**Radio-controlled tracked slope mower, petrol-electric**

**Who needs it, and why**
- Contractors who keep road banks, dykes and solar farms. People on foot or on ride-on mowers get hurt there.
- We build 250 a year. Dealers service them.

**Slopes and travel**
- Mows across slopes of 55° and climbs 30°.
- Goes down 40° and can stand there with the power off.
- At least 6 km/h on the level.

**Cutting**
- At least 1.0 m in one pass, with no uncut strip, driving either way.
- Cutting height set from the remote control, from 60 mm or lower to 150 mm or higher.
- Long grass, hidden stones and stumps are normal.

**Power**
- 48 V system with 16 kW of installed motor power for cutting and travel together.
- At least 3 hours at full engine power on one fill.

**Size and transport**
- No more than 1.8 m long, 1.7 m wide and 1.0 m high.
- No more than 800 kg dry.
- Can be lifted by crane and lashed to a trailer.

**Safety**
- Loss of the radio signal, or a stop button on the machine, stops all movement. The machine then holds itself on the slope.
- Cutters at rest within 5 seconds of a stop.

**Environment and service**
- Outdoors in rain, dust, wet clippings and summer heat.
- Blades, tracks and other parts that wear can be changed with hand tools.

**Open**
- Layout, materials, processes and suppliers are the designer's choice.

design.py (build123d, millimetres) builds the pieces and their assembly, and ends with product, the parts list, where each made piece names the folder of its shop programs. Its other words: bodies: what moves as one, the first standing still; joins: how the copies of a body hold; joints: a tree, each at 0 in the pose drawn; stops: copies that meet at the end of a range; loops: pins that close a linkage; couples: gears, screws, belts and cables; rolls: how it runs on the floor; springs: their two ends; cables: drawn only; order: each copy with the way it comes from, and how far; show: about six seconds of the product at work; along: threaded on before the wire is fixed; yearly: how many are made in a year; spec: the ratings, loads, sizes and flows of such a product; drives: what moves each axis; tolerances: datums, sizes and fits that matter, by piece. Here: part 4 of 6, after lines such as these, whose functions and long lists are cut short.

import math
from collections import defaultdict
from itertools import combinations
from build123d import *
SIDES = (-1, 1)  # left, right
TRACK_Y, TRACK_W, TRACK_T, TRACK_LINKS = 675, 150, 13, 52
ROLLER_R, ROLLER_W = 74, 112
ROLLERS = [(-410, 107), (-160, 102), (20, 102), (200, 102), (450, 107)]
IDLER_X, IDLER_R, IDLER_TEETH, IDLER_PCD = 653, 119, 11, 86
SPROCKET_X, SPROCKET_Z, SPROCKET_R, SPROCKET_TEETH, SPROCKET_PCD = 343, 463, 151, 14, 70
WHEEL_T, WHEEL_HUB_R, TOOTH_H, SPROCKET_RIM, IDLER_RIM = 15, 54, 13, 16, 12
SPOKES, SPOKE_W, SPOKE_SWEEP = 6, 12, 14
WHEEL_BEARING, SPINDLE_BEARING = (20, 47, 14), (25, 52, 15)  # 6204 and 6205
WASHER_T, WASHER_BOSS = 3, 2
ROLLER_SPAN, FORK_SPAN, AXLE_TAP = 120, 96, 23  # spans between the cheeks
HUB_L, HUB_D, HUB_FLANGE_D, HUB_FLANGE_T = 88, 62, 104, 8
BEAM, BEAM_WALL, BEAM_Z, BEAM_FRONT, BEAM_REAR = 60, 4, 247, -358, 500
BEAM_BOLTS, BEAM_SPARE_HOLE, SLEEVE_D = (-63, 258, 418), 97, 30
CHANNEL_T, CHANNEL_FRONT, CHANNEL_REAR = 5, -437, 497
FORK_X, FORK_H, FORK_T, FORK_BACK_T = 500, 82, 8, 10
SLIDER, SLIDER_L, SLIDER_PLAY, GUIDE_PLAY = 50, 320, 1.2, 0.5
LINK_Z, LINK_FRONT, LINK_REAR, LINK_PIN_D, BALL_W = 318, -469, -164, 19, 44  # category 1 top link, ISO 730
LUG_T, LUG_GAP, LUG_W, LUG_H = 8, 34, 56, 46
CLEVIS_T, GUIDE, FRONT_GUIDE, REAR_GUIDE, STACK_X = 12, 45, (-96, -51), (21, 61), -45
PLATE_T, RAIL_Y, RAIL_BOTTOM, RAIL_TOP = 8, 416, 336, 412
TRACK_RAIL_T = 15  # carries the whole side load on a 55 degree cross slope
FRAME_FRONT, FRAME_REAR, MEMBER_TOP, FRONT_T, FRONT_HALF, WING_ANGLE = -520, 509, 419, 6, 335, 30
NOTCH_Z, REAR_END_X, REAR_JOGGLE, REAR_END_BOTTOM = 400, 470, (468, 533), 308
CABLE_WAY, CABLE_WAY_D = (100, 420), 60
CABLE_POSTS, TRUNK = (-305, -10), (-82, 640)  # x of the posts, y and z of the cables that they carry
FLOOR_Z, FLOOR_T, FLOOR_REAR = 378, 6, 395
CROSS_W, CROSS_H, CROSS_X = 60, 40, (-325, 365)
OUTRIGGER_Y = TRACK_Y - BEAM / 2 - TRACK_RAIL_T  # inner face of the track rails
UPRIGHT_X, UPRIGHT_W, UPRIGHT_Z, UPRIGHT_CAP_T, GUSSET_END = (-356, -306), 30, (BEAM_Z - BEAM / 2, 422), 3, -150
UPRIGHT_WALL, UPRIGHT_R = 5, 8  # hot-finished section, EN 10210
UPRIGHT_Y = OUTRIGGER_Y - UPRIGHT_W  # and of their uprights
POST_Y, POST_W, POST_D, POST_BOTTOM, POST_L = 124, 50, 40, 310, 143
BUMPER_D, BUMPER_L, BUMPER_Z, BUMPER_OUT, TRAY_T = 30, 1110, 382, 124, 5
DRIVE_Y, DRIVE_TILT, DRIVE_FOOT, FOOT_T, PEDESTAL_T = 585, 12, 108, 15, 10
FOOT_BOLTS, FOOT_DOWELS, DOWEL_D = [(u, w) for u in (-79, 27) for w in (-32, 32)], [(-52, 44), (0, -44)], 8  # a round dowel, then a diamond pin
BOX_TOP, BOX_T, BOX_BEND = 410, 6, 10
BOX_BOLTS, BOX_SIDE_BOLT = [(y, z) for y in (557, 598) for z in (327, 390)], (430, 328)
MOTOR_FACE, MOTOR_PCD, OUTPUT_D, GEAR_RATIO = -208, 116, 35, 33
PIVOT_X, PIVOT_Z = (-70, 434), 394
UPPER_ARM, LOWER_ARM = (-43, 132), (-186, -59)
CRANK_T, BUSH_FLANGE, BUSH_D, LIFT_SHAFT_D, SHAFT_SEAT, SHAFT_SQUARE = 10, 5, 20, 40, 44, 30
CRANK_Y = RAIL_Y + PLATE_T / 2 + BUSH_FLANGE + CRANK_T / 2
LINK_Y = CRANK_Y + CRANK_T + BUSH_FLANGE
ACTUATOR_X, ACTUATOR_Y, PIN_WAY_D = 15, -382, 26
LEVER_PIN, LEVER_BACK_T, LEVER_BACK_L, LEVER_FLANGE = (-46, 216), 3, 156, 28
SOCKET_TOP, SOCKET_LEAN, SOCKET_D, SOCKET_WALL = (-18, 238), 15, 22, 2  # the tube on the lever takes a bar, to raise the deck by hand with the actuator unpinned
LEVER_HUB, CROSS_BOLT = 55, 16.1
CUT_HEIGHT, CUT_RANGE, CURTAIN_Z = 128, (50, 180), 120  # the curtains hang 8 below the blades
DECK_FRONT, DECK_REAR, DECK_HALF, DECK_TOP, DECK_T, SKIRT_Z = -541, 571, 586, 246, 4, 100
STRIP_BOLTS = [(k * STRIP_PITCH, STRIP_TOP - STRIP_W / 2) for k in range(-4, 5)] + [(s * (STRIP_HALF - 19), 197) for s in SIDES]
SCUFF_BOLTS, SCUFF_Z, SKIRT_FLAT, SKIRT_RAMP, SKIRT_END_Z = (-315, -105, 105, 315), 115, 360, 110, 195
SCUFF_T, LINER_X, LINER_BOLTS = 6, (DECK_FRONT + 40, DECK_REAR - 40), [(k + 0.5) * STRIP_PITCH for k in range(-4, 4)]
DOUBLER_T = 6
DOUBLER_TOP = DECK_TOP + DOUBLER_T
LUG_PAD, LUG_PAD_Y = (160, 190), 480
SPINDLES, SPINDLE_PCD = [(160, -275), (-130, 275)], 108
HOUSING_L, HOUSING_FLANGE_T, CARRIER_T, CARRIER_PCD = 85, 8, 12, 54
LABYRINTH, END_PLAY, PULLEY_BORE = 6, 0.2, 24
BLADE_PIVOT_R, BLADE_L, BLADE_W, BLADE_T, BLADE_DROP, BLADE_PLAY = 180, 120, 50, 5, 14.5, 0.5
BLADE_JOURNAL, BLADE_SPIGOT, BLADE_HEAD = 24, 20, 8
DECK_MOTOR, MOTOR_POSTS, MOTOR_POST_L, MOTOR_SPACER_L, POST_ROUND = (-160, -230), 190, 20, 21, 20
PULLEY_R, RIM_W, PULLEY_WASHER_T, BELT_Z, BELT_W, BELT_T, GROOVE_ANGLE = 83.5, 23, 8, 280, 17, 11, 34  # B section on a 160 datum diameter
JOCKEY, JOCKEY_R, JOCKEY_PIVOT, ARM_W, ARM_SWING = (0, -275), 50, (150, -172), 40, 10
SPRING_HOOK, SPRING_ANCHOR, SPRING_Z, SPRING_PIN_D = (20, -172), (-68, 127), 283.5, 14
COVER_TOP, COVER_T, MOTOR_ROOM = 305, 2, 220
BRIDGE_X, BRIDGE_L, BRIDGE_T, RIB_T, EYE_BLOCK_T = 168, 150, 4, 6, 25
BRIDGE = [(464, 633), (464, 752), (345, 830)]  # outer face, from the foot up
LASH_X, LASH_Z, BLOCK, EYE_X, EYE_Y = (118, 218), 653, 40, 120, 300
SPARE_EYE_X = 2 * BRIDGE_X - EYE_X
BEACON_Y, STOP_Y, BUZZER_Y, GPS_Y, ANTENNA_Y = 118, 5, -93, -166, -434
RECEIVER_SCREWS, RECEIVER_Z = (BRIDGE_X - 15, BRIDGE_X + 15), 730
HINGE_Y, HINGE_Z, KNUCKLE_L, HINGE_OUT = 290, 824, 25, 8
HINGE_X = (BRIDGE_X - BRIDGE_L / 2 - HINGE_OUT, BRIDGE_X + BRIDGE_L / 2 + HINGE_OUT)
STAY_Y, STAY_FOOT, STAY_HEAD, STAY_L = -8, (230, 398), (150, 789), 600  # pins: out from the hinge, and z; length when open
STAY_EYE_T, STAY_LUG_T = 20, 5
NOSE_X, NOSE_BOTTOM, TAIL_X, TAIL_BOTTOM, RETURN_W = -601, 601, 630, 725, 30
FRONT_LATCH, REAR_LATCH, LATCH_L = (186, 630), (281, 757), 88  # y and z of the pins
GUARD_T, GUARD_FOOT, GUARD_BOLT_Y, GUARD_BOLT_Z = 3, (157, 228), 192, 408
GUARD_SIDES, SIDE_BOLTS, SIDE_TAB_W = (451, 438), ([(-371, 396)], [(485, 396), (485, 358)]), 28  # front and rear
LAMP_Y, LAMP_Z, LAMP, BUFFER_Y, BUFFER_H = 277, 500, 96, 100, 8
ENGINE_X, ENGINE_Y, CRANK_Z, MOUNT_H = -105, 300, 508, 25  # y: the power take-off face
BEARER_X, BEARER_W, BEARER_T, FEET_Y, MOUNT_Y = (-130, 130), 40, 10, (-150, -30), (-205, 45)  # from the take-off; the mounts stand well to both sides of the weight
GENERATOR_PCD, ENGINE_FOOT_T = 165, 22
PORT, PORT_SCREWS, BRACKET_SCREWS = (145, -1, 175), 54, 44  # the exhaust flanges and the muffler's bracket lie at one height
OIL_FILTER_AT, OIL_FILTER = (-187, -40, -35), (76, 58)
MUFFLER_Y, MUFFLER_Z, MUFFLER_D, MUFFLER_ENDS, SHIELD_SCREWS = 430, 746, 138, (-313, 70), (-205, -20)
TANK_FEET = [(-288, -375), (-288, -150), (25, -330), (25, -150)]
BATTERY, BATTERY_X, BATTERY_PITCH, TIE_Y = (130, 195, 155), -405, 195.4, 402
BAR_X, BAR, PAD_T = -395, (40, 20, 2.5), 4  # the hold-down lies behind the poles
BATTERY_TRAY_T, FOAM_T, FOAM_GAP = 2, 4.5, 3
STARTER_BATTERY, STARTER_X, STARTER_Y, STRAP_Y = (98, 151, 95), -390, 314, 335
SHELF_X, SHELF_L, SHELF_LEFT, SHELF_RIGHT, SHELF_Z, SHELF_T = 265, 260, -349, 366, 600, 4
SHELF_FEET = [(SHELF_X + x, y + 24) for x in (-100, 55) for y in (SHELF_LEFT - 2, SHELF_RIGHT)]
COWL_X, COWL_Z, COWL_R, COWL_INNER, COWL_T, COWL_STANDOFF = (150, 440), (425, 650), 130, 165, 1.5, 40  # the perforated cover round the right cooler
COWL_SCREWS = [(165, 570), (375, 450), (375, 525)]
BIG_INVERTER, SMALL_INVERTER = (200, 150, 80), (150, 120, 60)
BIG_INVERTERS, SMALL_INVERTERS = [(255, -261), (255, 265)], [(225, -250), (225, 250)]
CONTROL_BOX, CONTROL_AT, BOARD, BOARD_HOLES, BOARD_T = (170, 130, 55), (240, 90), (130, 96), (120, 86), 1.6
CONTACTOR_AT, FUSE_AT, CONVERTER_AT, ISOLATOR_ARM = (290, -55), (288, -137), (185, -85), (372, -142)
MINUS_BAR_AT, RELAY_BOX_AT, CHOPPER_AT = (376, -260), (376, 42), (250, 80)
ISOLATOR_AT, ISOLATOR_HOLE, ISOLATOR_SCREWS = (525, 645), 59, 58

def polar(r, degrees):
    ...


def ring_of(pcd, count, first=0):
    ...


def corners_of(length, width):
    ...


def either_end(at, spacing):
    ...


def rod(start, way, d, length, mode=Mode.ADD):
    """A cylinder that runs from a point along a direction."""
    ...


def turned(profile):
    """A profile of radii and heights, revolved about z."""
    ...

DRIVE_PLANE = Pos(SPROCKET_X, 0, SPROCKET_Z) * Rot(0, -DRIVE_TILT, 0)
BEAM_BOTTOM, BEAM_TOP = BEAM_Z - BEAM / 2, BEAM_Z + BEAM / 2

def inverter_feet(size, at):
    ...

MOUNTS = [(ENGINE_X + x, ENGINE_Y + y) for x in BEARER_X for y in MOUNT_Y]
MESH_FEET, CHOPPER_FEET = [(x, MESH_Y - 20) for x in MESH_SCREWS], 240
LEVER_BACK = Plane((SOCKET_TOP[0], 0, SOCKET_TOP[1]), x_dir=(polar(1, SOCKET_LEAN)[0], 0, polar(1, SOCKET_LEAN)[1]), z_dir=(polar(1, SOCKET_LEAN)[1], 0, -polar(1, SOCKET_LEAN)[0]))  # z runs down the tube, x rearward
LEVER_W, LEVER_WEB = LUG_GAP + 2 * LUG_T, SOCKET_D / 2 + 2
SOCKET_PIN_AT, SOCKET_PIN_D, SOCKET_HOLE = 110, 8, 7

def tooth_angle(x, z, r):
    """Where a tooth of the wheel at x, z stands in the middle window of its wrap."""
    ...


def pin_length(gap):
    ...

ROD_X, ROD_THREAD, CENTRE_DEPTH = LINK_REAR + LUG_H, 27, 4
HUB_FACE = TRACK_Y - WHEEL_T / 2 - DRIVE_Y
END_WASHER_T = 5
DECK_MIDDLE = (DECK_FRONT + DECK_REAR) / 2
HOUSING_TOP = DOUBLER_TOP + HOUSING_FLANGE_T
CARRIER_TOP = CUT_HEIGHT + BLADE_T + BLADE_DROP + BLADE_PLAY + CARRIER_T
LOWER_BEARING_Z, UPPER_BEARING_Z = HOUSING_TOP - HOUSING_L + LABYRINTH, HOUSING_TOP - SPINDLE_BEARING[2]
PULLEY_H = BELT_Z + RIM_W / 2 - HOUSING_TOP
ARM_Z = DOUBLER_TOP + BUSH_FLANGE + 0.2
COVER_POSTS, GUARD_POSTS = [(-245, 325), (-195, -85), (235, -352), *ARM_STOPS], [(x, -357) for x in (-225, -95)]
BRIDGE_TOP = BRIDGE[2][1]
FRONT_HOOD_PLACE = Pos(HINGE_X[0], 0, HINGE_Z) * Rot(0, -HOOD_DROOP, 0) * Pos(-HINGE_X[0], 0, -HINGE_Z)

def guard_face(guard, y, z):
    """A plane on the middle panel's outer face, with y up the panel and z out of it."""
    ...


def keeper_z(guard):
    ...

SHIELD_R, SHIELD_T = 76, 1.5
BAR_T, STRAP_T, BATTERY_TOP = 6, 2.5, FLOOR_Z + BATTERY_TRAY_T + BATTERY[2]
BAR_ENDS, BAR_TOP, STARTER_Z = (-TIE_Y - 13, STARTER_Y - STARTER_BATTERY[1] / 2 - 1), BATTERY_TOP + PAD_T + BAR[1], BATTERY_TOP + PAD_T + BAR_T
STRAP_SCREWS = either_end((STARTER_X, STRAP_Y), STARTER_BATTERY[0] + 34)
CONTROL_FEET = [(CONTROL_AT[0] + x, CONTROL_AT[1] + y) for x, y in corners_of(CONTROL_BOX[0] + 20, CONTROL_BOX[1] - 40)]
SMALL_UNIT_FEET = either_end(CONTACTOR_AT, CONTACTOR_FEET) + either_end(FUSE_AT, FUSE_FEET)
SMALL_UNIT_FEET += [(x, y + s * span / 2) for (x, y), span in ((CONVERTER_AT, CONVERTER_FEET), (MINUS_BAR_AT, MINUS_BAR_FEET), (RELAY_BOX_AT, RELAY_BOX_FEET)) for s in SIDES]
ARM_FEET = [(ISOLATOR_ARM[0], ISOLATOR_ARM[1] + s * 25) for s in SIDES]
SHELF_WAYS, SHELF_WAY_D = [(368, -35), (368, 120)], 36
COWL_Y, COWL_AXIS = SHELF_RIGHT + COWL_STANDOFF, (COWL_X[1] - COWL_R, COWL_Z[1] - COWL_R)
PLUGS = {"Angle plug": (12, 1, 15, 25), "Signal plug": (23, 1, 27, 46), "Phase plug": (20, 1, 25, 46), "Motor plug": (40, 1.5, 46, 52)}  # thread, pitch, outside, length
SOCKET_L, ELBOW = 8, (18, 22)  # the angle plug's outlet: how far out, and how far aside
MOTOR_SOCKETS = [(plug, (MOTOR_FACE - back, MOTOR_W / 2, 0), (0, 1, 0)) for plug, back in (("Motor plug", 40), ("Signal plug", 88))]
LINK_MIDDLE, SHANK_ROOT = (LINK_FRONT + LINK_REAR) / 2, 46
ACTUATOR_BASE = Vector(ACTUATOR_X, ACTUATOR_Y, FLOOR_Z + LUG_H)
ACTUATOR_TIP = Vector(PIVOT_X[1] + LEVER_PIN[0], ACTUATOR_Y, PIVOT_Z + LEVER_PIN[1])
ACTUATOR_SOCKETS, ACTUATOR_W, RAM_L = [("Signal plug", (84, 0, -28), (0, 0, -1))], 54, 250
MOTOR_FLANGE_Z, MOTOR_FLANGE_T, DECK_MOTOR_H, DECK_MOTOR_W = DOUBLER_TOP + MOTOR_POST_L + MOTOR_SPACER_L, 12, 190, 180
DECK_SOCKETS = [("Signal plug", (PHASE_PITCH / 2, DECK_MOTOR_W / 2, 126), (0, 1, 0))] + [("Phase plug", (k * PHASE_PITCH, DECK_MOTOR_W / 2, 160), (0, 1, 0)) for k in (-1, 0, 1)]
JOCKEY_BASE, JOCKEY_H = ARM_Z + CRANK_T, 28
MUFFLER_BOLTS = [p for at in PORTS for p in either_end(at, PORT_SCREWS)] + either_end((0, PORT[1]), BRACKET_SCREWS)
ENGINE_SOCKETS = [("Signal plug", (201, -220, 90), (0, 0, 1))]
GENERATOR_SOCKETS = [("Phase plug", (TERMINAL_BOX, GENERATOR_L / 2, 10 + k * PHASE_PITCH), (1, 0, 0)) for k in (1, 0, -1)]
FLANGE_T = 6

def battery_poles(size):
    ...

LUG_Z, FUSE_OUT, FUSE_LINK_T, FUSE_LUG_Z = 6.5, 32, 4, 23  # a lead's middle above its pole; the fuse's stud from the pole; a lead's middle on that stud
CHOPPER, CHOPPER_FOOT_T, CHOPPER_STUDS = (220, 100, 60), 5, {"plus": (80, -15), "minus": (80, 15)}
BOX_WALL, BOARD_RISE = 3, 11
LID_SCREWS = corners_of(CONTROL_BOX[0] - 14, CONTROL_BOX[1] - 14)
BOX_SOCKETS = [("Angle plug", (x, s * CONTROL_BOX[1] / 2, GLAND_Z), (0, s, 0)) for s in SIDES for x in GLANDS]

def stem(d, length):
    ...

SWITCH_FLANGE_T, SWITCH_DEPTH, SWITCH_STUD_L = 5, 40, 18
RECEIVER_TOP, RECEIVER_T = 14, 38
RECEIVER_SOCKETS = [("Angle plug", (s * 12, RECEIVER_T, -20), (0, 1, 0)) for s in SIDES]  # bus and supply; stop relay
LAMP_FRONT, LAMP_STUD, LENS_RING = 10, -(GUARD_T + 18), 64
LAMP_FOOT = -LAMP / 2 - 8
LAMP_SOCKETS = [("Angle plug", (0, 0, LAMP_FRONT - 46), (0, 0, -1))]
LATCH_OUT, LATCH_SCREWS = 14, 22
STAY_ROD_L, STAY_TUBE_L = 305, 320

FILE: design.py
def stay_eye():
    rod((0, -STAY_EYE_T / 2, 0), (0, 1, 0), 18, STAY_EYE_T)
    rod((0, -STAY_EYE_T, 0), (0, 1, 0), 8.2, 2 * STAY_EYE_T, Mode.SUBTRACT)


def make_stay_rod():
    """The piston rod of a gas spring; its eye is at the origin."""
    with BuildPart() as piston:
        rod((0, 0, 0), (0, 0, 1), 8, STAY_ROD_L)
        rod((0, 0, STAY_ROD_L), (0, 0, -1), 14.8, 10)
        stay_eye()
    return piston.part


def make_stay_tube():
    """Its eye is at the origin; the piston meets the gland at the stay's full length."""
    gland = STAY_ROD_L - 10 - STAY_L
    with BuildPart() as tube:
        add(turned([(0, 0), (4, 0), (4, -20), (9.5, -20), (9.5, -STAY_TUBE_L), (4.05, -STAY_TUBE_L), (4.05, gland), (7.5, gland), (7.5, -25), (0, -25)]))
        stay_eye()
    return tube.part


def make_buffer():
    return turned([*stem(6, 12), (10, 0), (9, BUFFER_H), (0, BUFFER_H)])


# ---------------------------------------------------------------- layout, in the order of assembly
# The plain nuts of the bridge fittings, and every screw in a tapped hole, go in with medium thread locker
# Hinge and stay bolts are set with 0.5 of play, so that hood and stay turn on them.

places, bodies, joins, order = defaultdict(list), defaultdict(list, frame=[]), [], []
leads = defaultdict(list)  # for each unit, where its cables leave their plugs, and which way
UP, DOWN, AHEAD, ASTERN = Vector(0, 0, 1), Vector(0, 0, -1), Vector(-1, 0, 0), Vector(1, 0, 0)
HAND = {-1: "left", 1: "right"}


def beside(s):
    return Vector(0, s, 0)


def stand(point, way, x=None):
    """Sets a piece's origin on a point, with its z along a direction."""
    return Plane(point, x_dir=x, z_dir=way).location


def toward(place, axis=UP):
    return (place * Pos(axis)).position - place.position


def copy(piece, place, body="frame", **joined):
    places[piece].append(place)
    name = f"{piece}-{len(places[piece])}"
    bodies[body].append(name)
    for how, others in joined.items():
        joins.extend([name, other, how] for other in ([others] if isinstance(others, str) else others))
    return name


def put(steps, names, way=None, travel=None, **more):
    steps.append({"put": names, **({"from": list(way), "travel": travel} if way else {}), **more})


def fit(steps, piece, place, way=None, travel=None, body="frame", **joined):
    name = copy(piece, place, body, **joined)
    put(steps, [name], way, travel)
    return name


def fasten(steps, piece, points, way, body="frame", singly=False, aside=None):
    """Screws or nuts that come from one direction and bear on the points; aside: how they are brought under an overhang."""
    length = int(piece.rpartition("x")[2]) if "x" in piece.split()[-1] else 25
    names = [copy(piece, stand(p, way), body) for p in points]
    for batch in [[name] for name in names] if singly else [names]:
        if aside:
            put(steps, batch, path=[list(way * (length + 3)), list(aside)])
        else:
            put(steps, batch, way, length + 3)


def bolt_through(steps, piece, points, way, grip, body="frame", singly=False, nut="Lock nut", recess=0):
    size = piece.split()[-1].partition("x")[0]
    fasten(steps, piece, points, way, body)
    nuts = [copy(f"{nut} {size}", stand(Vector(p) - way * grip, -way), body) for p in points]
    for batch in [[one] for one in nuts] if singly else [nuts]:
        put(steps, batch, -way, int(piece.rpartition("x")[2]) - grip + 2 + recess)


def group(steps, name, inner, way, travel):
    steps.append({"group": name, "steps": inner})
    put(steps, ["@" + name], way, travel)


def bolt_from_below(steps, piece, points, way, grip, aside):
    """The nuts stand under an overhang: an open spanner brings and holds each, and the bolts are driven from the free side."""
    size = piece.split()[-1].partition("x")[0]
    for p, side in zip(points, aside):
        fit(steps, f"Lock nut {size}", stand(Vector(p) + way * grip, way), side.normalized(), side.length)
    fasten(steps, piece, points, -way)


def bearing(steps, kind, place, travel, way, inner, outer, seat=(), journal=()):
    """inner and outer: the bodies of its rings; seat and journal: what they are pressed in or on."""
    rings = [copy(f"{kind} inner ring", place, inner, press=journal), copy(f"{kind} outer ring", place, outer, press=seat)]
    put(steps, rings, way, travel)


def plug_in(steps, unit, place, sockets, body="frame", outlets=None, aside=None):
    """outlets: for angle plugs, the way in which each one's cable leaves; aside: how a plug is brought before its socket."""
    for k, (plug, point, way) in enumerate(sockets):
        seat = place * stand(point, way)
        seat = stand(seat.position, toward(seat), outlets[k]) if outlets else seat
        put(steps, [copy(plug, seat, body)], path=[list(toward(seat) * (SOCKET_L + 2)), *([list(aside)] if aside else [])])
        leads[unit].append(Axis((seat * Pos(ELBOW[1], 0, ELBOW[0])).position, outlets[k]) if outlets else Axis((seat * Pos(0, 0, PLUGS[plug][3])).position, toward(seat)))


def link_pin(steps, centre, s, body, piece="Link pin", gap=LUG_GAP, aside=None):
    """aside: how the washer is slipped in where a wall stands close."""
    half = gap / 2 + LUG_T
    fit(steps, piece, stand(centre - beside(s) * half, beside(s)), beside(-s), 2 * half + 10, body)
    end = centre + beside(s) * (pin_length(gap) - half)
    put(steps, [copy("Washer M10", stand(end, beside(s)), body)], path=[list(beside(s)), list(aside or beside(s) * 9)])
    fasten(steps, "Bolt M10x20", [end + beside(s) * 2.5], beside(s), body)


HOOD_PLACES, STAY_SIDE = (FRONT_HOOD_PLACE, Pos()), (STAY_EYE_T + STAY_LUG_T) / 2 + 0.25


def stay_pins(k, opening=0):
    """Where a hood's stay is pinned to the frame and to the hood."""
    foot, head = (Vector(HINGE_X[k] + SIDES[k] * out, STAY_Y, z) for out, z in (STAY_FOOT, STAY_HEAD))
    pin = Vector(HINGE_X[k], 0, HINGE_Z)
    return foot, (Pos(pin) * Rot(0, -SIDES[k] * opening, 0) * Pos(-pin) * HOOD_PLACES[k] * Pos(head)).position


def pedestal_place(s):
    return Pos(0, s * DRIVE_Y, 0) * DRIVE_PLANE * Pos(0, 0, -DRIVE_FOOT - PEDESTAL_T)


def lay_frame():
    floor = fit(order, "Floor", Pos(0, 0, FLOOR_Z))
    tube_z = FLOOR_Z - FLOOR_T - CROSS_H / 2
    outrigger = fit(order, "Outrigger tube", stand((CROSS_X[0], -UPRIGHT_Y, tube_z), beside(1), ASTERN), DOWN, 60, weld=floor)
    tube = fit(order, "Floor tube", stand((CROSS_X[1], PLATE_T / 2 - RAIL_Y, tube_z), beside(1), ASTERN), DOWN, 60, weld=floor)
    rails = [fit(order, "Main rail", Pos(0, s * RAIL_Y, 0), UP, 90, weld=[floor, outrigger, tube]) for s in SIDES]
    front = fit(order, "Front member", Pos(), AHEAD, 200, weld=floor)
    rear = fit(order, "Rear member", Pos(), ASTERN, 30, weld=rails)
    for s, rail in zip(SIDES, rails):
        post = Vector(sum(UPRIGHT_X) / 2, s * (UPRIGHT_Y + UPRIGHT_W / 2), UPRIGHT_Z[0])
        upright = fit(order, "Upright", Pos(post), beside(s), 40, weld=[outrigger, front])
        fit(order, "Upright cap", Pos(post.X, post.Y, UPRIGHT_Z[1]), UP, 20, weld=upright)
        foot = fit(order, "Upright foot", stand((UPRIGHT_X[1], post.Y, BEAM_Z), ASTERN, UP), ASTERN, 20, weld=upright)
        fit(order, "Upright gusset", Pos(0, s * (UPRIGHT_Y + UPRIGHT_R + PLATE_T / 2), 0), (ASTERN + UP).normalized(), 20, weld=[upright, foot])
        fit(order, "Track rail", Pos(0, s * (OUTRIGGER_Y + TRACK_RAIL_T / 2), 0), beside(s), 30, weld=[upright, foot, rear])
        fit(order, "Bridge block", stand((BRIDGE_X, s * (RAIL_Y + PLATE_T / 2 + BLOCK / 2), LASH_Z), UP, (s, 0, 0)), beside(s), 20, weld=rail)
        fit(order, "Hitch post", Pos(FRAME_FRONT + FRONT_T + POST_D / 2, s * POST_Y, POST_BOTTOM), UP, 120, weld=front)
        fit(order, "Hitch post", Pos(FRAME_REAR - PLATE_T - POST_D / 2, s * POST_Y, POST_BOTTOM), UP, 120, weld=rear)
        fit(order, "Actuator lug", Pos(ACTUATOR_BASE + beside(s) * (LUG_GAP + LUG_T) / 2), UP, 30, weld=floor)
        for piece, points in zip(("Front guard boss", "Rear guard boss"), SIDE_BOLTS):
            put(order, [copy(piece, stand((x, s * (RAIL_Y + PLATE_T / 2), z), beside(s)), weld=rail) for x, z in points], beside(s), 20)
    posts = [fit(order, "Cable post", Pos(x, *TRUNK), UP, 20, weld=floor) for x in CABLE_POSTS]
    for k, (member, way) in enumerate(((floor, UP), (rear, AHEAD))):
        fit(order, "Stay lug", stand(stay_pins(k)[0] + beside(STAY_SIDE), way, beside(1).cross(way)), way, 20, weld=member)
    fit(order, "Battery tray", Pos(BATTERY_X, 0, FLOOR_Z), UP, 100, weld=floor)
    for x, out, member in ((FRAME_FRONT, AHEAD, front), (FRAME_REAR, ASTERN, rear)):
        plate = fit(order, "Bumper tray", stand((x, 0, 0), UP, out), out, 30, weld=member)
        fit(order, "Bumper", stand(Vector(x, 0, BUMPER_Z) + out * BUMPER_OUT, beside(1)), out, 30, weld=plate)
    for x, post in zip(CABLE_POSTS, posts):
        fit(order, "Large grommet", stand((x, *TRUNK), ASTERN), ASTERN, 20, snap=post)
    for s, rail in zip(SIDES, rails):
        fit(order, "Large grommet", stand((CABLE_WAY[0], s * RAIL_Y, CABLE_WAY[1]), beside(s)), beside(s), 20, snap=rail)
    put(order, [copy("Tie rod", Pos(BAR_X, s * TIE_Y, BAR_TOP + 16)) for s in SIDES], UP, 250)
    fasten(order, "Lock nut M8", [(BAR_X, s * TIE_Y, FLOOR_Z - FLOOR_T) for s in SIDES], DOWN)


def crank_pin(k, arm):
    return Vector(PIVOT_X[k] + arm[0], 0, PIVOT_Z + arm[1])


def lay_lift():
    front, rear = (Vector(x, 0, PIVOT_Z) for x in PIVOT_X)
    lever, centre = [], rear + beside(ACTUATOR_Y)
    hub = fit(lever, "Lever hub", stand(centre, beside(1), AHEAD), body="lift shaft")
    cheeks = [fit(lever, "Lever cheek", Pos(centre + beside(s) * (LUG_GAP + LUG_T) / 2), beside(s), 20, "lift shaft", weld=hub) for s in SIDES]
    along_back = Pos(centre) * LEVER_BACK.location
    back = fit(lever, "Lever back", along_back, toward(along_back, ASTERN), 35, "lift shaft", weld=cheeks)
    tube = Pos(beside(-1) * (LEVER_W / 2 + LEVER_BACK_T + SOCKET_D / 2)) * along_back
    socket = fit(lever, "Lever socket", tube, beside(-1), 20, "lift shaft", weld=back)
    fit(lever, "Dowel 8x22", stand((tube * Pos(0, 0, SOCKET_PIN_AT)).position - beside(SOCKET_D / 2), beside(1)), beside(-1), 25, "lift shaft", press=socket)
    fit(order, "Shaft bush", stand(rear + beside(RAIL_Y + PLATE_T / 2), beside(-1)), beside(1), 25, press="Main rail-2")
    fit(order, "Shaft bush", stand(rear - beside(RAIL_Y + PLATE_T / 2), beside(1)), beside(-1), 25, press="Main rail-1")
    group(order, "lift lever", lever, UP, 120)
    fit(order, "Lift shaft", stand(rear, beside(1), AHEAD), beside(-1), 1100, "lift shaft")
    bolt_through(order, "Bolt M16x80", [centre + DOWN * LEVER_HUB / 2], DOWN, LEVER_HUB, "lift shaft")
    for s in SIDES:
        out, crank = beside(s), f"{HAND[s]} crank"
        fit(order, "Rear crank", Pos(rear + out * CRANK_Y), out, 20, "lift shaft")
        fit(order, "End washer", stand(rear + out * (CRANK_Y + CRANK_T / 2), out), out, 10, "lift shaft")
        fasten(order, "Bolt M12x30", [rear + out * (CRANK_Y + CRANK_T / 2 + END_WASHER_T)], out, "lift shaft")
        fit(order, "Pivot bush", stand(front + out * (RAIL_Y + PLATE_T / 2), out), out, 20)
        fit(order, "Front crank", Pos(front + out * CRANK_Y), out, 20, crank)
        face = front + out * (CRANK_Y + CRANK_T / 2 + 0.4)
        fit(order, "Washer M10", stand(face, out), out, 10)
        bolt_through(order, "Bolt M10x40", [front + out * (RAIL_Y - PLATE_T / 2)], -out, PLATE_T + BUSH_FLANGE + CRANK_T + 2.9)
        for k, body in enumerate((crank, "lift shaft")):
            fit(order, "Pivot bush", stand(crank_pin(k, UPPER_ARM) + out * (CRANK_Y + CRANK_T / 2), out), out, 20, body)
        fit(order, "Lift link", Pos(crank_pin(0, UPPER_ARM) + out * LINK_Y), out, 20, f"{HAND[s]} link")
        for k, body in enumerate((crank, "lift shaft")):
            cap_pivot(crank_pin(k, UPPER_ARM), s, body)
    axis = stand(ACTUATOR_TIP, (ACTUATOR_BASE - ACTUATOR_TIP).cross(beside(1)), ACTUATOR_BASE - ACTUATOR_TIP)
    put(order, [copy("Actuator", axis, "actuator"), copy("Actuator rod", axis, "actuator rod")], Vector(-0.3, 0, 1).normalized(), 300)
    link_pin(order, ACTUATOR_BASE, -1, "frame", aside=UP * 300)
    link_pin(order, ACTUATOR_TIP, -1, "lift shaft")
    plug_in(order, "actuator", axis, ACTUATOR_SOCKETS, "actuator")


def cap_pivot(point, s, body, aside=None):
    """The washer and bolt that hold a pivot bush to its crank."""
    face = point + beside(s) * (LINK_Y + CRANK_T / 2 + 0.4)
    for piece, seat in (("Washer M10", face), ("Bolt M10x30", face + beside(s) * 2.5)):
        put(order, [copy(piece, stand(seat, beside(s)), body)], path=[list(beside(s) * 34), *([list(aside)] if aside else [])])


def blade_pivots(k):
    return [Vector(*SPINDLES[k]) + Vector(*p) for p in ring_of(2 * BLADE_PIVOT_R, 4)]


def lay_spindle(deck, k):
    centre, side = Vector(*SPINDLES[k]), HAND[SIDES[k]]
    at, body, shaft, cutter = (lambda z: centre + UP * z), f"{side} spindle", [], []
    fit(deck, "Spindle housing", Pos(at(HOUSING_TOP)), UP, 110, "deck")
    bolt_through(deck, "Bolt M10x30", [at(HOUSING_TOP) + Vector(*p) for p in ring_of(SPINDLE_PCD, 4, 45)], UP, HOUSING_FLANGE_T + DOUBLER_T + DECK_T, "deck")
    spindle = fit(shaft, "Spindle", Pos(at(CARRIER_TOP)), body=body)
    bearing(shaft, "Spindle bearing", Pos(at(LOWER_BEARING_Z)), 130, UP, body, "deck", journal=spindle)
    fit(shaft, "Spindle spacer", Pos(at(LOWER_BEARING_Z + SPINDLE_BEARING[2])), UP, 130, body)
    group(deck, body, shaft, DOWN, 200)
    bearing(deck, "Spindle bearing", Pos(at(UPPER_BEARING_Z)), 60, UP, body, "deck", journal=spindle)
    fit(deck, "Spindle key", stand(at(HOUSING_TOP + PULLEY_H / 2) + beside(PULLEY_BORE / 2 - 4), beside(1), UP), beside(1), 10, body, press=spindle)
    fit(deck, "Pulley", stand(at(HOUSING_TOP), UP, beside(1)), UP, 40, body)
    fit(deck, "Pulley washer", Pos(at(HOUSING_TOP + PULLEY_H)), UP, 10, body)
    fasten(deck, "Sunk screw M10x25", [at(HOUSING_TOP + PULLEY_H + PULLEY_WASHER_T)], UP, body)
    under = CARRIER_TOP - CARRIER_T
    head = under - BLADE_T - BLADE_PLAY - BLADE_HEAD
    fit(cutter, "Blade carrier", Pos(at(CARRIER_TOP)), body=body)
    for n, p in enumerate(blade_pivots(k)):
        fit(cutter, ("Lift blade", "Offset blade")[n % 2], Pos(p + UP * CUT_HEIGHT) * Rot(0, 0, 90 * n), DOWN, 30, f"{side} blade {n + 1}")
        fit(cutter, "Blade bush", stand(p + UP * under, DOWN), DOWN, 30, body)
    bolt_through(cutter, "Sunk screw M12x45", [p + UP * head for p in blade_pivots(k)], DOWN, CARRIER_TOP - head, body, nut="Flange nut")
    group(deck, f"{side} cutter", cutter, DOWN, 100)
    fasten(deck, "Bolt M10x25", [at(under) + Vector(*p) for p in ring_of(CARRIER_PCD, 4, 45)], DOWN, body)

def lay_deck():
    deck = []
    shell = fit(deck, "Deck shell", Pos(), body="deck")
    doubler = fit(deck, "Deck doubler", Pos(0, 0, DECK_TOP), UP, 20, "deck", weld=shell)
    ends = [(DECK_FRONT, AHEAD), (DECK_REAR, ASTERN)]
    for x, out in ends:
        fit(deck, "Deck end", stand((x, 0, 0), UP, out), out, 20, "deck", weld=shell)
    for pin in [crank_pin(k, LOWER_ARM) for k in (0, 1)]:
        for s in SIDES:
            pad = fit(deck, "Lug pad", Pos(pin.X, s * LUG_PAD_Y, DECK_TOP), UP, 20, "deck", weld=shell)
            fit(deck, "Deck lug", Pos(pin + beside(s) * (LINK_Y + 0.2)), UP, 20, "deck", weld=pad)
    posts = [Vector(*DECK_MOTOR) + Vector(*p) for p in corners_of(MOTOR_POSTS, MOTOR_POSTS)]
    put(deck, [copy("Motor post", Pos(p + UP * DOUBLER_TOP), "deck", weld=doubler) for p in posts], UP, 20)
    put(deck, [copy("Cover post", Pos(*p, DOUBLER_TOP), "deck", weld=doubler) for p in COVER_POSTS + GUARD_POSTS], UP, 20)
    fit(deck, "Spring pin", Pos(*SPRING_ANCHOR, DOUBLER_TOP), UP, 20, "deck", weld=doubler)
    for x in LINER_X:
        fit(deck, "Deck liner", Pos(x, 0, DECK_TOP - DECK_T), DOWN, 150, "deck")
        bolt_through(deck, "Button screw M8x20", [(x, y, DECK_TOP - 2 * DECK_T) for y in LINER_BOLTS], DOWN, 2 * DECK_T, "deck")
    for s in SIDES:
        middle = Vector(DECK_MIDDLE, s * DECK_HALF, SCUFF_Z)
        fit(deck, "Scuff guard", Pos(middle + beside(s) * SCUFF_T / 2), beside(s), 20, "deck")
        fasten(deck, "Button screw M8x10", [middle + Vector(x, -s * DECK_T) for x in SCUFF_BOLTS], beside(-s), "deck")
    for x, out in ends:
        fit(deck, "Curtain", stand(Vector(x) + out * DECK_T, UP, out), out, 20, "deck")
        fit(deck, "Clamp strip", stand(Vector(x) + out * 2 * DECK_T, UP, out), out, 20, "deck")
        bolt_through(deck, "Button screw M8x25", [Vector(x, *p) + out * 3 * DECK_T for p in STRIP_BOLTS], out, 3 * DECK_T, "deck", singly=True)
    for k in (0, 1):
        lay_spindle(deck, k)
    pivot, lever = Vector(*JOCKEY_PIVOT, DOUBLER_TOP), []
    arm = fit(lever, "Jockey arm", Pos(*JOCKEY_PIVOT, ARM_Z), body="jockey arm")
    fit(lever, "Spring pin", Pos(*SPRING_HOOK, ARM_Z), UP, 20, "jockey arm", weld=arm)
    put(lever, [copy("Jockey hub", Pos(*JOCKEY, JOCKEY_BASE), "jockey arm"), copy("Jockey wheel", Pos(*JOCKEY, JOCKEY_BASE), "jockey")], UP, 40)
    fasten(lever, "Bolt M10x40", [(*JOCKEY, JOCKEY_BASE + JOCKEY_H)], UP, "jockey arm")
    fit(deck, "Pivot bush", Pos(pivot), UP, 60, "deck")
    group(deck, "belt tensioner", lever, UP, 60)
    rise = BUSH_FLANGE + CRANK_T + 0.4
    fit(deck, "Washer M10", Pos(pivot + UP * rise), UP, 40, "deck")
    bolt_through(deck, "Bolt M10x40", [pivot + UP * (rise + 2.5)], UP, rise + 2.5 + DOUBLER_T + DECK_T, "deck")
    motor, at = [], Vector(*DECK_MOTOR)
    put(motor, [copy("Deck motor", Pos(at + UP * MOTOR_FLANGE_Z), "deck"), copy("Deck rotor", Pos(at + UP * MOTOR_FLANGE_Z), "deck rotor")])
    fit(motor, "Motor pulley", stand(at + UP * HOUSING_TOP, UP, beside(1)), DOWN, 40, "deck rotor")
    fit(motor, "Pulley washer", stand(at + UP * (BELT_Z - RIM_W / 2), DOWN), DOWN, 10, "deck rotor")
    fasten(motor, "Sunk screw M10x25", [at + UP * (BELT_Z - RIM_W / 2 - PULLEY_WASHER_T)], DOWN, "deck rotor")
    put(deck, [copy("Motor spacer", Pos(p + UP * (DOUBLER_TOP + MOTOR_POST_L)), "deck") for p in posts], UP, 40)
    group(deck, "deck motor", motor, UP, 80)
    fasten(deck, "Bolt M10x45", [p + UP * (MOTOR_FLANGE_Z + MOTOR_FLANGE_T) for p in posts], UP, "deck")
    put(deck, [copy("Belt", Pos(0, 0, BELT_Z), "deck")], in_place="wound")  # endless, laid over the pulleys with the jockey drawn back
    pull = Vector(*SPRING_HOOK) - Vector(*SPRING_ANCHOR)
    fit(deck, "Jockey spring", stand((*SPRING_ANCHOR, SPRING_Z), pull, UP.cross(pull)), UP, 40, "deck")
    for piece, points in (("Motor guard", GUARD_POSTS), ("Belt cover", COVER_POSTS)):
        fit(deck, piece, Pos(), UP, 260, "deck")
        fasten(deck, "Button screw M8x16", [(*p, COVER_TOP) for p in points], UP, "deck")
    for s in SIDES:
        for k, body in enumerate((f"{HAND[s]} crank", "lift shaft")):
            fit(deck, "Pivot bush", stand(crank_pin(k, LOWER_ARM) + beside(s) * (CRANK_Y + CRANK_T / 2), beside(s)), beside(-s), 20, body)
    group(order, "deck", deck, DOWN, 320)
    for s in SIDES:
        for k, body in enumerate((f"{HAND[s]} crank", "lift shaft")):
            cap_pivot(crank_pin(k, LOWER_ARM), s, body, UP * 400 if k else Vector(80, s * 300, 200))
    plug_in(order, "deck motor", Pos(at + UP * MOTOR_FLANGE_Z), DECK_SOCKETS, "deck", aside=UP * 400)


def lay_wheel(steps, wheel, centre, span, axle, holder, body):
    """Bearings, axle and shields go into a roller's cups or an idler's hub; the axle's screws then clamp the inner rings."""
    inner = span / 2 - WASHER_T - WASHER_BOSS - WHEEL_BEARING[2]
    name = copy(axle, stand(centre, beside(1)), holder)
    for s, seat in zip(SIDES, wheel):
        bearing(steps, "Wheel bearing", stand(centre + beside(s) * inner, beside(s)), 25, beside(s), holder, body, seat)
        if s < 0:
            put(steps, [name], beside(1), span + 10)
    for s in SIDES:
        fit(steps, "Bearing shield", stand(centre + beside(s) * span / 2, beside(-s)), beside(s), 10, holder)


def lay_fork(steps, s, out, tube, holder):
    root = Vector(0, s * TRACK_Y, BEAM_Z) + out * FORK_X
    back = fit(steps, "Fork back", stand(root, UP, out), out, 20, holder, weld=tube)
    for w in SIDES:
        fit(steps, "Fork cheek", stand(root + out * (IDLER_X - FORK_X) + beside(w) * FORK_SPAN / 2, beside(w), -out), beside(w), 20, holder, weld=back)


def lay_idler(steps, s, out, holder):
    centre, wheel = Vector(0, s * TRACK_Y, BEAM_Z) + out * IDLER_X, []
    body = f"{HAND[s]} {'front' if out.X < 0 else 'rear'} idler"
    turn = tooth_angle(centre.X, centre.Z, IDLER_R)
    x = Vector(polar(1, turn)[0], 0, polar(1, turn)[1])
    hub = fit(wheel, "Idler hub", stand(centre, beside(1), x), body=body)
    fit(wheel, "Idler", stand(centre, beside(1), x), beside(-1), 60, body)
    fit(wheel, "Idler ring", stand(centre - beside(WHEEL_T / 2), beside(-1), x), beside(-1), 50, body)
    face = stand(centre + beside(s) * (WHEEL_T / 2 + HUB_FLANGE_T), beside(s), x)
    bolt_through(wheel, "Bolt M8x45", [(face * Pos(*p)).position for p in ring_of(IDLER_PCD, SPOKES)], beside(s), WHEEL_T + 2 * HUB_FLANGE_T, body)
    lay_wheel(wheel, [hub, hub], centre, FORK_SPAN, "Idler axle", holder, body)
    group(steps, body, wheel, out, 170)
    for w in SIDES:
        fasten(steps, "Sunk screw M10x25", [centre + beside(w) * (FORK_SPAN / 2 + FORK_T)], beside(w), holder)


def lay_undercarriage(s):
    y, out, unit, side = s * TRACK_Y, beside(s), [], HAND[s]
    carrier, recoil = f"{side} idler carrier", f"{side} spring rod"
    beam = fit(unit, "Beam", stand((BEAM_FRONT, y, BEAM_Z), ASTERN, UP))
    put(unit, [copy("Beam sleeve", stand((x, y - BEAM / 2, BEAM_Z), beside(1)), weld=beam) for x in BEAM_BOLTS], out, BEAM + 10)
    fit(unit, "Roller channel", Pos(0, y, 0), DOWN, 20, weld=beam)
    fit(unit, "Beam collar", Pos(BEAM_FRONT, y, BEAM_Z), UP, 100, weld=beam)
    lay_fork(unit, s, ASTERN, beam, "frame")
    for piece, ends in (("Front guide", FRONT_GUIDE), ("Rear guide", REAR_GUIDE)):
        foot = fit(unit, "Guide foot", Pos(sum(ends) / 2, y, BEAM_TOP), UP, 20, weld=beam)
        fit(unit, piece, stand((ends[0], y, LINK_Z), ASTERN, UP), UP, 20, weld=foot)
    for n, (x, z) in enumerate(ROLLERS):
        centre, roller, body = Vector(x, y, z), [], f"{side} roller {n + 1}"
        name = fit(roller, "Roller", stand(centre, beside(1)), body=body)
        cups = [fit(roller, "Roller cup", stand(centre + beside(w) * ROLLER_W / 2, beside(w)), beside(w), 25, body, press=name) for w in SIDES]
        lay_wheel(roller, cups, centre, ROLLER_SPAN, "Roller axle", "frame", body)
        group(unit, body, roller, DOWN, 170)
    for w in SIDES:
        fasten(unit, "Cap screw M10x25", [(x, y + w * (ROLLER_SPAN / 2 + CHANNEL_T), z) for x, z in ROLLERS], beside(w))
    lay_idler(unit, s, ASTERN, "frame")
    fork, clevis = [], []
    slider = fit(fork, "Slider", stand((-FORK_X, y, BEAM_Z), ASTERN, UP), body=carrier)
    lay_fork(fork, s, AHEAD, slider, carrier)
    for w in SIDES:
        fit(fork, "Slider lug", Pos(LINK_FRONT, y + w * (SLIDER + LUG_T) / 2, LINK_Z), beside(w), 20, carrier, weld=slider)
    lay_idler(fork, s, AHEAD, carrier)
    group(unit, carrier, fork, AHEAD, 340)
    back = fit(clevis, "Clevis back", Pos(ROD_X, y, LINK_Z), body=recoil)
    fit(clevis, "Spring rod", stand((ROD_X, y, LINK_Z), ASTERN, UP), ASTERN, 20, recoil, weld=back)
    put(clevis, [copy("Clevis cheek", stand((LINK_REAR, y + w * (SLIDER + LUG_T) / 2, LINK_Z), AHEAD, UP), recoil, weld=back) for w in SIDES], AHEAD, 20)
    fit(unit, "Spring stack", stand((STACK_X, y, LINK_Z), ASTERN), UP, 60)
    group(unit, recoil, clevis, AHEAD, 210)
    fit(unit, "Washer M16", stand((REAR_GUIDE[1], y, LINK_Z), ASTERN), ASTERN, 35, recoil)
    fit(unit, "Lock nut M16", stand((REAR_GUIDE[1] + 3, y, LINK_Z), ASTERN), ASTERN, 30, recoil)
    put(unit, [copy("Turnbuckle", Pos(LINK_MIDDLE, y, LINK_Z), f"{side} turnbuckle"), copy("Turnbuckle eye", Pos(LINK_FRONT, y, LINK_Z), carrier),
               copy("Left-hand turnbuckle eye", stand((LINK_REAR, y, LINK_Z), UP, AHEAD), recoil)], UP, 80)
    for x, body in ((LINK_FRONT, carrier), (LINK_REAR, recoil)):
        link_pin(unit, Vector(x, y, LINK_Z), s, body, "Top link pin", SLIDER)
    group(order, f"{side} undercarriage", unit, out, 160)
    face = [Vector(x, y, BEAM_Z) + out * BEAM / 2 for x in BEAM_BOLTS]
    put(order, [copy("Washer M16", stand(p, out)) for p in face], out, 10)
    bolt_through(order, "Bolt M16x100", [p + out * 3 for p in face], out, BEAM + TRACK_RAIL_T + 3, recess=UPRIGHT_W)


def lay_track_drive(s):
    out, side, unit = beside(s), HAND[s], []
    place, sprocket, rotor = Pos(0, s * DRIVE_Y, 0) * DRIVE_PLANE, f"{side} sprocket", f"{side} rotor"
    turn = tooth_angle(SPROCKET_X, SPROCKET_Z, SPROCKET_R)
    shaft = stand(place.position, out, (polar(1, turn)[0], 0, polar(1, turn)[1]))
    on = lambda frame, *p: (frame * Pos(*p)).position
    put(unit, [copy("Gearbox", place), copy("Gearbox output", shaft, sprocket), copy("Gearbox input", place, rotor)])
    motor = place * Rot(90 + 90 * s, 0, 0)  # its sockets face the frame
    put(unit, [copy("Track motor", motor), copy("Track rotor", place, rotor)], toward(place, AHEAD), 60)
    fasten(unit, "Bolt M8x25", [on(place, MOTOR_FACE + 12, *p) for p in ring_of(MOTOR_PCD, 4, 45)], toward(place, ASTERN), singly=True)
    pedestal = []
    seat = fit(pedestal, "Pedestal", pedestal_place(s))
    fit(pedestal, f"{side.capitalize()} pedestal box", Pos(), ASTERN, 30, weld=seat)
    dowel, diamond = (Vector(*p) for p in FOOT_DOWELS)
    fit(pedestal, "Dowel 8x20", pedestal_place(s) * Pos(dowel), toward(place), 25, press=seat)
    # the diamond pin is pressed in with its relieved side toward the dowel, so that it only keeps the gearbox from turning
    fit(pedestal, "Diamond pin", pedestal_place(s) * stand(diamond + UP * PEDESTAL_T, UP, dowel - diamond), toward(place), 25, press=seat)
    group(order, f"{side} pedestal", pedestal, UP, 120)
    for row, opening in ((BOX_BOLTS[::2], DOWN), (BOX_BOLTS[1::2], UP)):  # under and over the seat
        fasten(order, "Bolt M12x35", [(REAR_END_X - PLATE_T - BOX_T, s * y, z) for y, z in row], AHEAD, aside=opening * 320)
    fasten(order, "Lock nut M12", [(REAR_END_X, s * y, z) for y, z in BOX_BOLTS], ASTERN)
    bolt_through(order, "Bolt M12x40", [(BOX_SIDE_BOLT[0], s * (OUTRIGGER_Y + TRACK_RAIL_T), BOX_SIDE_BOLT[1])], out, TRACK_RAIL_T + BOX_T)
    group(order, f"{side} gear motor", unit, toward(place), 250)
    bolt_from_below(order, "Bolt M10x40", [on(pedestal_place(s), *p) for p in FOOT_BOLTS], toward(place), PEDESTAL_T + FOOT_T, [beside(math.copysign(50, w)) for _, w in FOOT_BOLTS])
    plug_in(order, f"{side} motor", motor, MOTOR_SOCKETS)
    hub = []
    name = fit(hub, "Drive shaft", shaft, body=sprocket)
    fit(hub, "Drive key", shaft * stand((0, OUTPUT_D / 2 - 5, 0), beside(1), UP), toward(shaft, beside(1)), 15, sprocket, press=name)
    fit(hub, "Sprocket", shaft * Pos(0, 0, HUB_FACE + WHEEL_T / 2), out, 25, sprocket)
    fasten(hub, "Bolt M10x25", [on(shaft, *p, HUB_FACE + WHEEL_T) for p in ring_of(SPROCKET_PCD, SPOKES)], out, sprocket)
    group(order, sprocket, hub, out, 220)
    fit(order, "End washer", stand(on(shaft, 0, 0, -62), -out), -out, 10, sprocket)
    fasten(order, "Bolt M12x30", [on(shaft, 0, 0, -62 - END_WASHER_T)], -out, sprocket)


def lay_power_unit():
    crank, unit = Vector(ENGINE_X, ENGINE_Y, CRANK_Z), []
    put(unit, [copy("Engine", Pos(crank)), copy("Crankshaft", Pos(crank), "crankshaft")])
    fit(unit, "Oil filter", Pos(crank + Vector(OIL_FILTER_AT)), DOWN, 20)
    put(unit, [copy("Generator", Pos(crank)), copy("Generator rotor", Pos(crank), "crankshaft")], beside(1), 90)
    fasten(unit, "Cap screw M8x30", [crank + Vector(x, 15, z) for x, z in ring_of(GENERATOR_PCD, 4, 45)], beside(1))
    for name, x in zip(("front bearer", "rear bearer"), BEARER_X):
        bearer, under = [], Vector(ENGINE_X + x, ENGINE_Y, FLOOR_Z + MOUNT_H)
        fit(bearer, "Engine bearer", Pos(under))
        put(bearer, [copy("Engine mount", Pos(under + Vector(0, y, -MOUNT_H))) for y in MOUNT_Y], DOWN, 15)
        fasten(bearer, "Bolt M8x20", [under + Vector(0, y, BEARER_T) for y in MOUNT_Y], UP)
        group(unit, name, bearer, DOWN, 60)
        fasten(unit, "Bolt M8x25", [under + beside(y) for y in FEET_Y], DOWN)
    plug_in(unit, "engine", Pos(crank), ENGINE_SOCKETS)
    plug_in(unit, "generator", Pos(crank), GENERATOR_SOCKETS)
    group(order, "power unit", unit, UP, 320)
    fasten(order, "Sunk screw M8x16", [(*p, FLOOR_Z - FLOOR_T) for p in MOUNTS], DOWN)
    fit(order, "Engine guard", Pos(), UP, 400)
    bolt_from_below(order, "Button screw M6x20", [(*p, FLOOR_Z - FLOOR_T) for p in MESH_FEET], UP, FLOOR_T + 2, [AHEAD * 70, ASTERN * 70])
    muffler = Pos(0, MUFFLER_Y, MUFFLER_Z)
    fit(order, "Muffler", muffler, Vector(0, 1, 0.1).normalized(), 250)
    fasten(order, "Cap screw M8x20", [crank + Vector(*p, PORT[2] + FLANGE_T) for p in MUFFLER_BOLTS], UP)
    fit(order, "Heat shield", muffler, UP, 100)
    fasten(order, "Bolt M6x12", [(x, MUFFLER_Y, MUFFLER_Z + SHIELD_R + SHIELD_T) for x in SHIELD_SCREWS], UP)
    fit(order, "Tank tray", Pos(), UP, 320)
    fasten(order, "Button screw M6x10", [(*p, FLOOR_Z + 3) for p in TANK_FEET], UP)


def pole(k, s):
    """On battery k of the bank; s = -1 is plus."""
    return Vector(BATTERY_X, (k - 1.5) * BATTERY_PITCH, FLOOR_Z + BATTERY_TRAY_T) + battery_poles(BATTERY)[s > 0]


def starter_pole(s):
    return Vector(STARTER_X, STARTER_Y, STARTER_Z) + battery_poles(STARTER_BATTERY)[s > 0]


SWITCH_PLACE = stand((ISOLATOR_AT[0], ISOLATOR_ARM[1], ISOLATOR_AT[1]), ASTERN, UP)


def lay_electrics():
    fit(order, "Battery foam", Pos(BATTERY_X, 0, FLOOR_Z), UP, 200, glue="Battery tray-1")
    bank = [copy("Battery", Pos(BATTERY_X, (k - 1.5) * BATTERY_PITCH, FLOOR_Z + BATTERY_TRAY_T)) for k in range(4)]
    put(order, bank, UP, 450)
    hold_down = []
    bar = fit(hold_down, "Battery bar", stand((BAR_X, BAR_ENDS[0], BAR_TOP - BAR[1] / 2), beside(1), ASTERN))
    tray = fit(hold_down, "Starter tray", Pos(0, 0, STARTER_Z - BAR_T), beside(1), 20, weld=bar)
    fit(hold_down, "Battery pad", Pos(BAR_X, 0, BATTERY_TOP), DOWN, 20, glue=[bar, tray])
    group(order, "hold-down", hold_down, UP, 60)
    fasten(order, "Lock nut M8", [(BAR_X, -TIE_Y, BAR_TOP)], UP)
    fit(order, "Lock nut M8", Pos(BAR_X, TIE_Y, STARTER_Z), UP, 40)
    starter = fit(order, "Starter battery", Pos(STARTER_X, STARTER_Y, STARTER_Z), UP, 100)
    fit(order, "Battery strap", Pos(STARTER_X, STRAP_Y, STARTER_Z), UP, 110)
    fasten(order, "Button screw M5x8", [(*p, STARTER_Z + STRAP_T) for p in STRAP_SCREWS], UP)
    for piece, plus in (("Bank fuse", pole(0, -1)), ("Control fuse", starter_pole(-1))):
        holder = fit(order, piece, Pos(plus), UP, 20)
        fasten(order, "Bolt M6x12", [plus + UP * FUSE_LINK_T], UP)
        fit(order, "Fuse boot", Pos(plus), UP, 40, press=holder)
    for k, battery in enumerate(bank):
        put(order, [copy("Pole boot", stand(pole(k, s), UP, AHEAD if (k, s) == (3, 1) else beside(s)), press=battery) for s in SIDES if (k, s) != (0, -1)], UP, 30)
    fit(order, "Pole boot", stand(starter_pole(1), UP, AHEAD), UP, 30, press=starter)
    fit(order, "Brake chopper", Pos(*CHOPPER_AT, FLOOR_Z), UP, 320)
    fasten(order, "Button screw M6x10", [(*p, FLOOR_Z + CHOPPER_FOOT_T) for p in either_end(CHOPPER_AT, CHOPPER_FEET)], UP)
    put(order, [copy("Track inverter", Pos(*at, FLOOR_Z)) for at in SMALL_INVERTERS], UP, 320)
    fasten(order, "Cap screw M6x16", [(*p, FLOOR_Z + 10) for at in SMALL_INVERTERS for p in inverter_feet(SMALL_INVERTER, at)], UP)
    shelf, isolator = [], []
    on_shelf = lambda screw, points, t: bolt_through(shelf, screw, [(*p, SHELF_Z + t) for p in points], UP, t + SHELF_T)
    plate = fit(shelf, "Electrics shelf", Pos())
    cowl = []
    side = fit(cowl, "Cooler cover side", Pos())
    fit(cowl, "Cooler cover", Pos(), beside(-1), 20, weld=side)
    put(cowl, [copy("Standoff", stand((x, SHELF_RIGHT, z), beside(1))) for x, z in COWL_SCREWS], beside(-1), 20)
    fasten(cowl, "Button screw M6x10", [(x, COWL_Y + COWL_T, z) for x, z in COWL_SCREWS], beside(1))
    group(shelf, "cooler cover", cowl, beside(1), 260)
    fasten(shelf, "Button screw M6x12", [(x, SHELF_RIGHT - SHELF_T, z) for x, z in COWL_SCREWS], beside(-1))
    for p in SHELF_WAYS:
        fit(shelf, "Small grommet", Pos(*p, SHELF_Z - SHELF_T / 2), UP, 20, snap=plate)
    for piece, at in zip(("Deck inverter", "Generator inverter"), BIG_INVERTERS):
        fit(shelf, piece, Pos(*at, SHELF_Z), UP, 20)
        put(shelf, [copy("Inverter cooler", Pos(*at, SHELF_Z - SHELF_T))], path=[list(DOWN * 15), list(AHEAD * 260)])
        fasten(shelf, "Cap screw M6x25", [(*p, SHELF_Z + 10) for p in inverter_feet(BIG_INVERTER, at)], UP)
    fit(shelf, "Contactor", Pos(*CONTACTOR_AT, SHELF_Z), UP, 100)
    fit(shelf, "Fuse box", Pos(*FUSE_AT, SHELF_Z), UP, 100)
    for piece, at in (("Converter", CONVERTER_AT), ("Minus bar", MINUS_BAR_AT), ("Relay box", RELAY_BOX_AT)):
        fit(shelf, piece, Pos(*at, SHELF_Z) * Rot(0, 0, 90), UP, 100)
    on_shelf("Cap screw M6x16", SMALL_UNIT_FEET, 4)
    box = Vector(*CONTROL_AT, SHELF_Z)
    fit(shelf, "Control box", Pos(box), UP, 100)
    plug_in(shelf, "control box", Pos(box), BOX_SOCKETS, outlets=[UP] * len(BOX_SOCKETS))
    on_shelf("Cap screw M6x16", CONTROL_FEET, BOX_WALL)
    fit(shelf, "Control board", Pos(box + UP * BOARD_RISE), UP, 60)
    fasten(shelf, "Pan screw M3x6", [box + Vector(*p, BOARD_RISE + BOARD_T) for p in corners_of(*BOARD_HOLES)], UP)
    fit(shelf, "Control lid", Pos(box + UP * CONTROL_BOX[2]), UP, 40)
    fasten(shelf, "Pan screw M4x12", [box + Vector(*p, CONTROL_BOX[2] + 4) for p in LID_SCREWS], UP)
    fit(isolator, "Switch arm", Pos())
    fit(isolator, "Main switch", SWITCH_PLACE, ASTERN, 70)
    bolt_through(isolator, "Button screw M5x16", [(SWITCH_PLACE * Pos(*p, SWITCH_FLANGE_T)).position for p in corners_of(ISOLATOR_SCREWS, ISOLATOR_SCREWS)], ASTERN, SWITCH_FLANGE_T + 3)
    group(shelf, "main switch", isolator, UP, 100)
    on_shelf("Cap screw M6x16", ARM_FEET, 3)
    group(order, "electrics", shelf, UP, 330)
    bolt_from_below(order, "Button screw M6x20", [(*p, FLOOR_Z - FLOOR_T) for p in SHELF_FEET], UP, FLOOR_T + SHELF_T, [AHEAD * 50] * 2 + [ASTERN * 85] * 2)

def knuckle_place(k, s, outer):
    return stand((HINGE_X[k], s * HINGE_Y + s * (0.25 if outer else -0.25), HINGE_Z), beside(s if outer else -s))


def lay_bridge():
    steps, under = [], BRIDGE_TOP - BRIDGE_T
    bridge = fit(steps, "Bridge", Pos())
    blocks = [fit(steps, "Eye block", Pos(BRIDGE_X, s * EYE_Y, under), DOWN, 200, weld=bridge) for s in SIDES]
    for k, w in enumerate(SIDES):
        rib = fit(steps, "Bridge rib", Pos(BRIDGE_X + w * (BRIDGE_L - RIB_T) / 2, 0, 0), Vector(w), 20, weld=[bridge, *blocks])
        put(steps, [copy("Bridge knuckle", knuckle_place(k, s, True), weld=rib) for s in SIDES], Vector(w), 20)
    put(steps, [copy("Lifting eye", stand((EYE_X, s * EYE_Y, BRIDGE_TOP), UP, beside(1))) for s in SIDES], UP, 35)
    fasten(steps, "Button screw M8x16", [(SPARE_EYE_X, s * EYE_Y, BRIDGE_TOP) for s in SIDES], UP)
    top = lambda y: Pos(BRIDGE_X, y, BRIDGE_TOP)
    put(steps, [copy("Beacon base", top(BEACON_Y)), copy("Beacon lens", top(BEACON_Y))], UP, 25)
    put(steps, [copy("Buzzer", top(BUZZER_Y)), copy("GPS antenna", top(GPS_Y))], UP, 25)
    fasten(steps, "Thin nut M12", [(BRIDGE_X, y, under) for y in (BEACON_Y, BUZZER_Y, GPS_Y)], DOWN)
    fit(steps, "Stop guard", top(STOP_Y), UP, 20)
    fit(steps, "Stop button", top(STOP_Y) * Pos(0, 0, 3), UP, 50)
    fit(steps, "Lock ring", stand((BRIDGE_X, STOP_Y, under), DOWN), DOWN, 45)
    receiver = Pos(BRIDGE_X, BRIDGE_T - BRIDGE[0][0], RECEIVER_Z)
    fit(steps, "Receiver", receiver, DOWN, 130)
    plug_in(steps, "receiver", receiver, RECEIVER_SOCKETS, outlets=[AHEAD, UP])
    fasten(steps, "Button screw M6x12", [(x, -BRIDGE[0][0], RECEIVER_Z) for x in RECEIVER_SCREWS], beside(-1))
    fit(steps, "Antenna", Pos(BRIDGE_X, ANTENNA_Y, RECEIVER_Z + RECEIVER_TOP), UP, 50)
    group(order, "bridge", steps, UP, 260)
    for s in SIDES:
        put(order, [copy("Lashing eye", stand((x, s * BRIDGE[0][0], LASH_Z), beside(s), ASTERN)) for x in LASH_X], beside(s), 25)


def lay_guard(k, piece, guard, frame_x, member_t, latch_y):
    steps, out = [], Vector(SIDES[k])
    name = fit(steps, piece, Pos())
    faces = [guard_face(guard, s * LAMP_Y, LAMP_Z) for s in SIDES]
    for face in faces:
        fit(steps, "Lamp bracket", stand(face.from_local_coords((0, LAMP_FOOT, -GUARD_T)), face.y_dir, face.x_dir), -face.z_dir, 20, weld=name)
    for s, face in zip(SIDES, faces):
        put(steps, [copy("Lamp", face.location), copy("Lamp lens", face.location)], -face.z_dir, 70)
        plug_in(steps, piece, face.location, LAMP_SOCKETS, outlets=[beside(-s)])
        fasten(steps, "Bolt M8x16", [face.from_local_coords((0, LAMP_FOOT - BRIDGE_T, LAMP_STUD))], -face.y_dir)
    for s in SIDES:
        face = guard_face(guard, s * latch_y, keeper_z(guard))
        fit(steps, "Latch keeper", face.location, face.z_dir, 20)
        bolt_through(steps, "Button screw M5x12", [face.from_local_coords((*p, 2)) for p in either_end((0, 0), 2 * LATCH_SCREWS)], face.z_dir, GUARD_T + 2)
    buffers = [Vector(guard[0][0], s * BUFFER_Y, guard[0][1]) - out * 20 for s in SIDES]
    put(steps, [copy("Buffer", Pos(p)) for p in buffers], UP, 20)
    fasten(steps, "Lock nut M6", [p + DOWN * GUARD_T for p in buffers], DOWN)
    order.append({"group": piece.lower(), "steps": steps})
    put(order, ["@" + piece.lower()], path=[list(UP * 80), list(out * 250)])
    for s in SIDES:
        tab = Vector(frame_x, s * GUARD_BOLT_Y, GUARD_BOLT_Z)
        fasten(order, ("Bolt M8x20", "Bolt M8x25")[k], [tab + out * GUARD_T], out)
        fasten(order, "Lock nut M8", [tab - out * member_t], -out, aside=Vector(0, s * 40, 500))
        for x, z in SIDE_BOLTS[k][::-1]:
            if k:  # the rear member's ends stand outside these, so they are bolted from within
                fasten(order, "Bolt M10x40", [(x, s * (RAIL_Y - PLATE_T / 2), z)], beside(-s))
            for part, rise in (("Washer M10", 0), (("Bolt M10x20", "Lock nut M10")[k], 2.5)):
                put(order, [copy(part, stand((x, s * (GUARD_SIDES[k] + rise), z), beside(s)))], path=[list(beside(s) * (60, 16)[k]), list(UP * (500, 70)[k])])


def latch_plane(k, s):
    (y, z), x = (FRONT_LATCH, REAR_LATCH)[k], (NOSE_X, TAIL_X)[k]
    return HOOD_PLACES[k] * stand((x, s * y, z), (SIDES[k], 0, 0), beside(SIDES[k]))


def pin_stay(point, body):
    head, grip = point - beside(STAY_EYE_T / 2 + 0.25), STAY_EYE_T + STAY_LUG_T + 0.5
    if body != "rear hood":
        return bolt_through(order, "Bolt M8x35", [head], beside(-1), grip, body)
    for piece, seat, s, out in (("Bolt M8x35", head, -1, 38), ("Lock nut M8", head + beside(grip), 1, 12)):
        put(order, [copy(piece, stand(seat, beside(s)), body)], path=[[0, s * out, 0], [70, 0, -60], [105, 0, -70], [0, -130 - seat.Y - s * out, 0], [200, 0, 0]])


STAYS = [("Stay tube", "Stay rod"), ("Rear stay tube", "Rear stay rod")]


def lay_stay(k):
    foot, head = stay_pins(k)
    along, hood = (head - foot).normalized(), ("front hood", "rear hood")[k]
    put(order, [copy(name, stand(p, along, beside(1).cross(along)), f"{hood} stay {name.split()[-1]}") for name, p in zip(STAYS[k], (head, foot))], along, 450)
    pin_stay(foot, "frame")
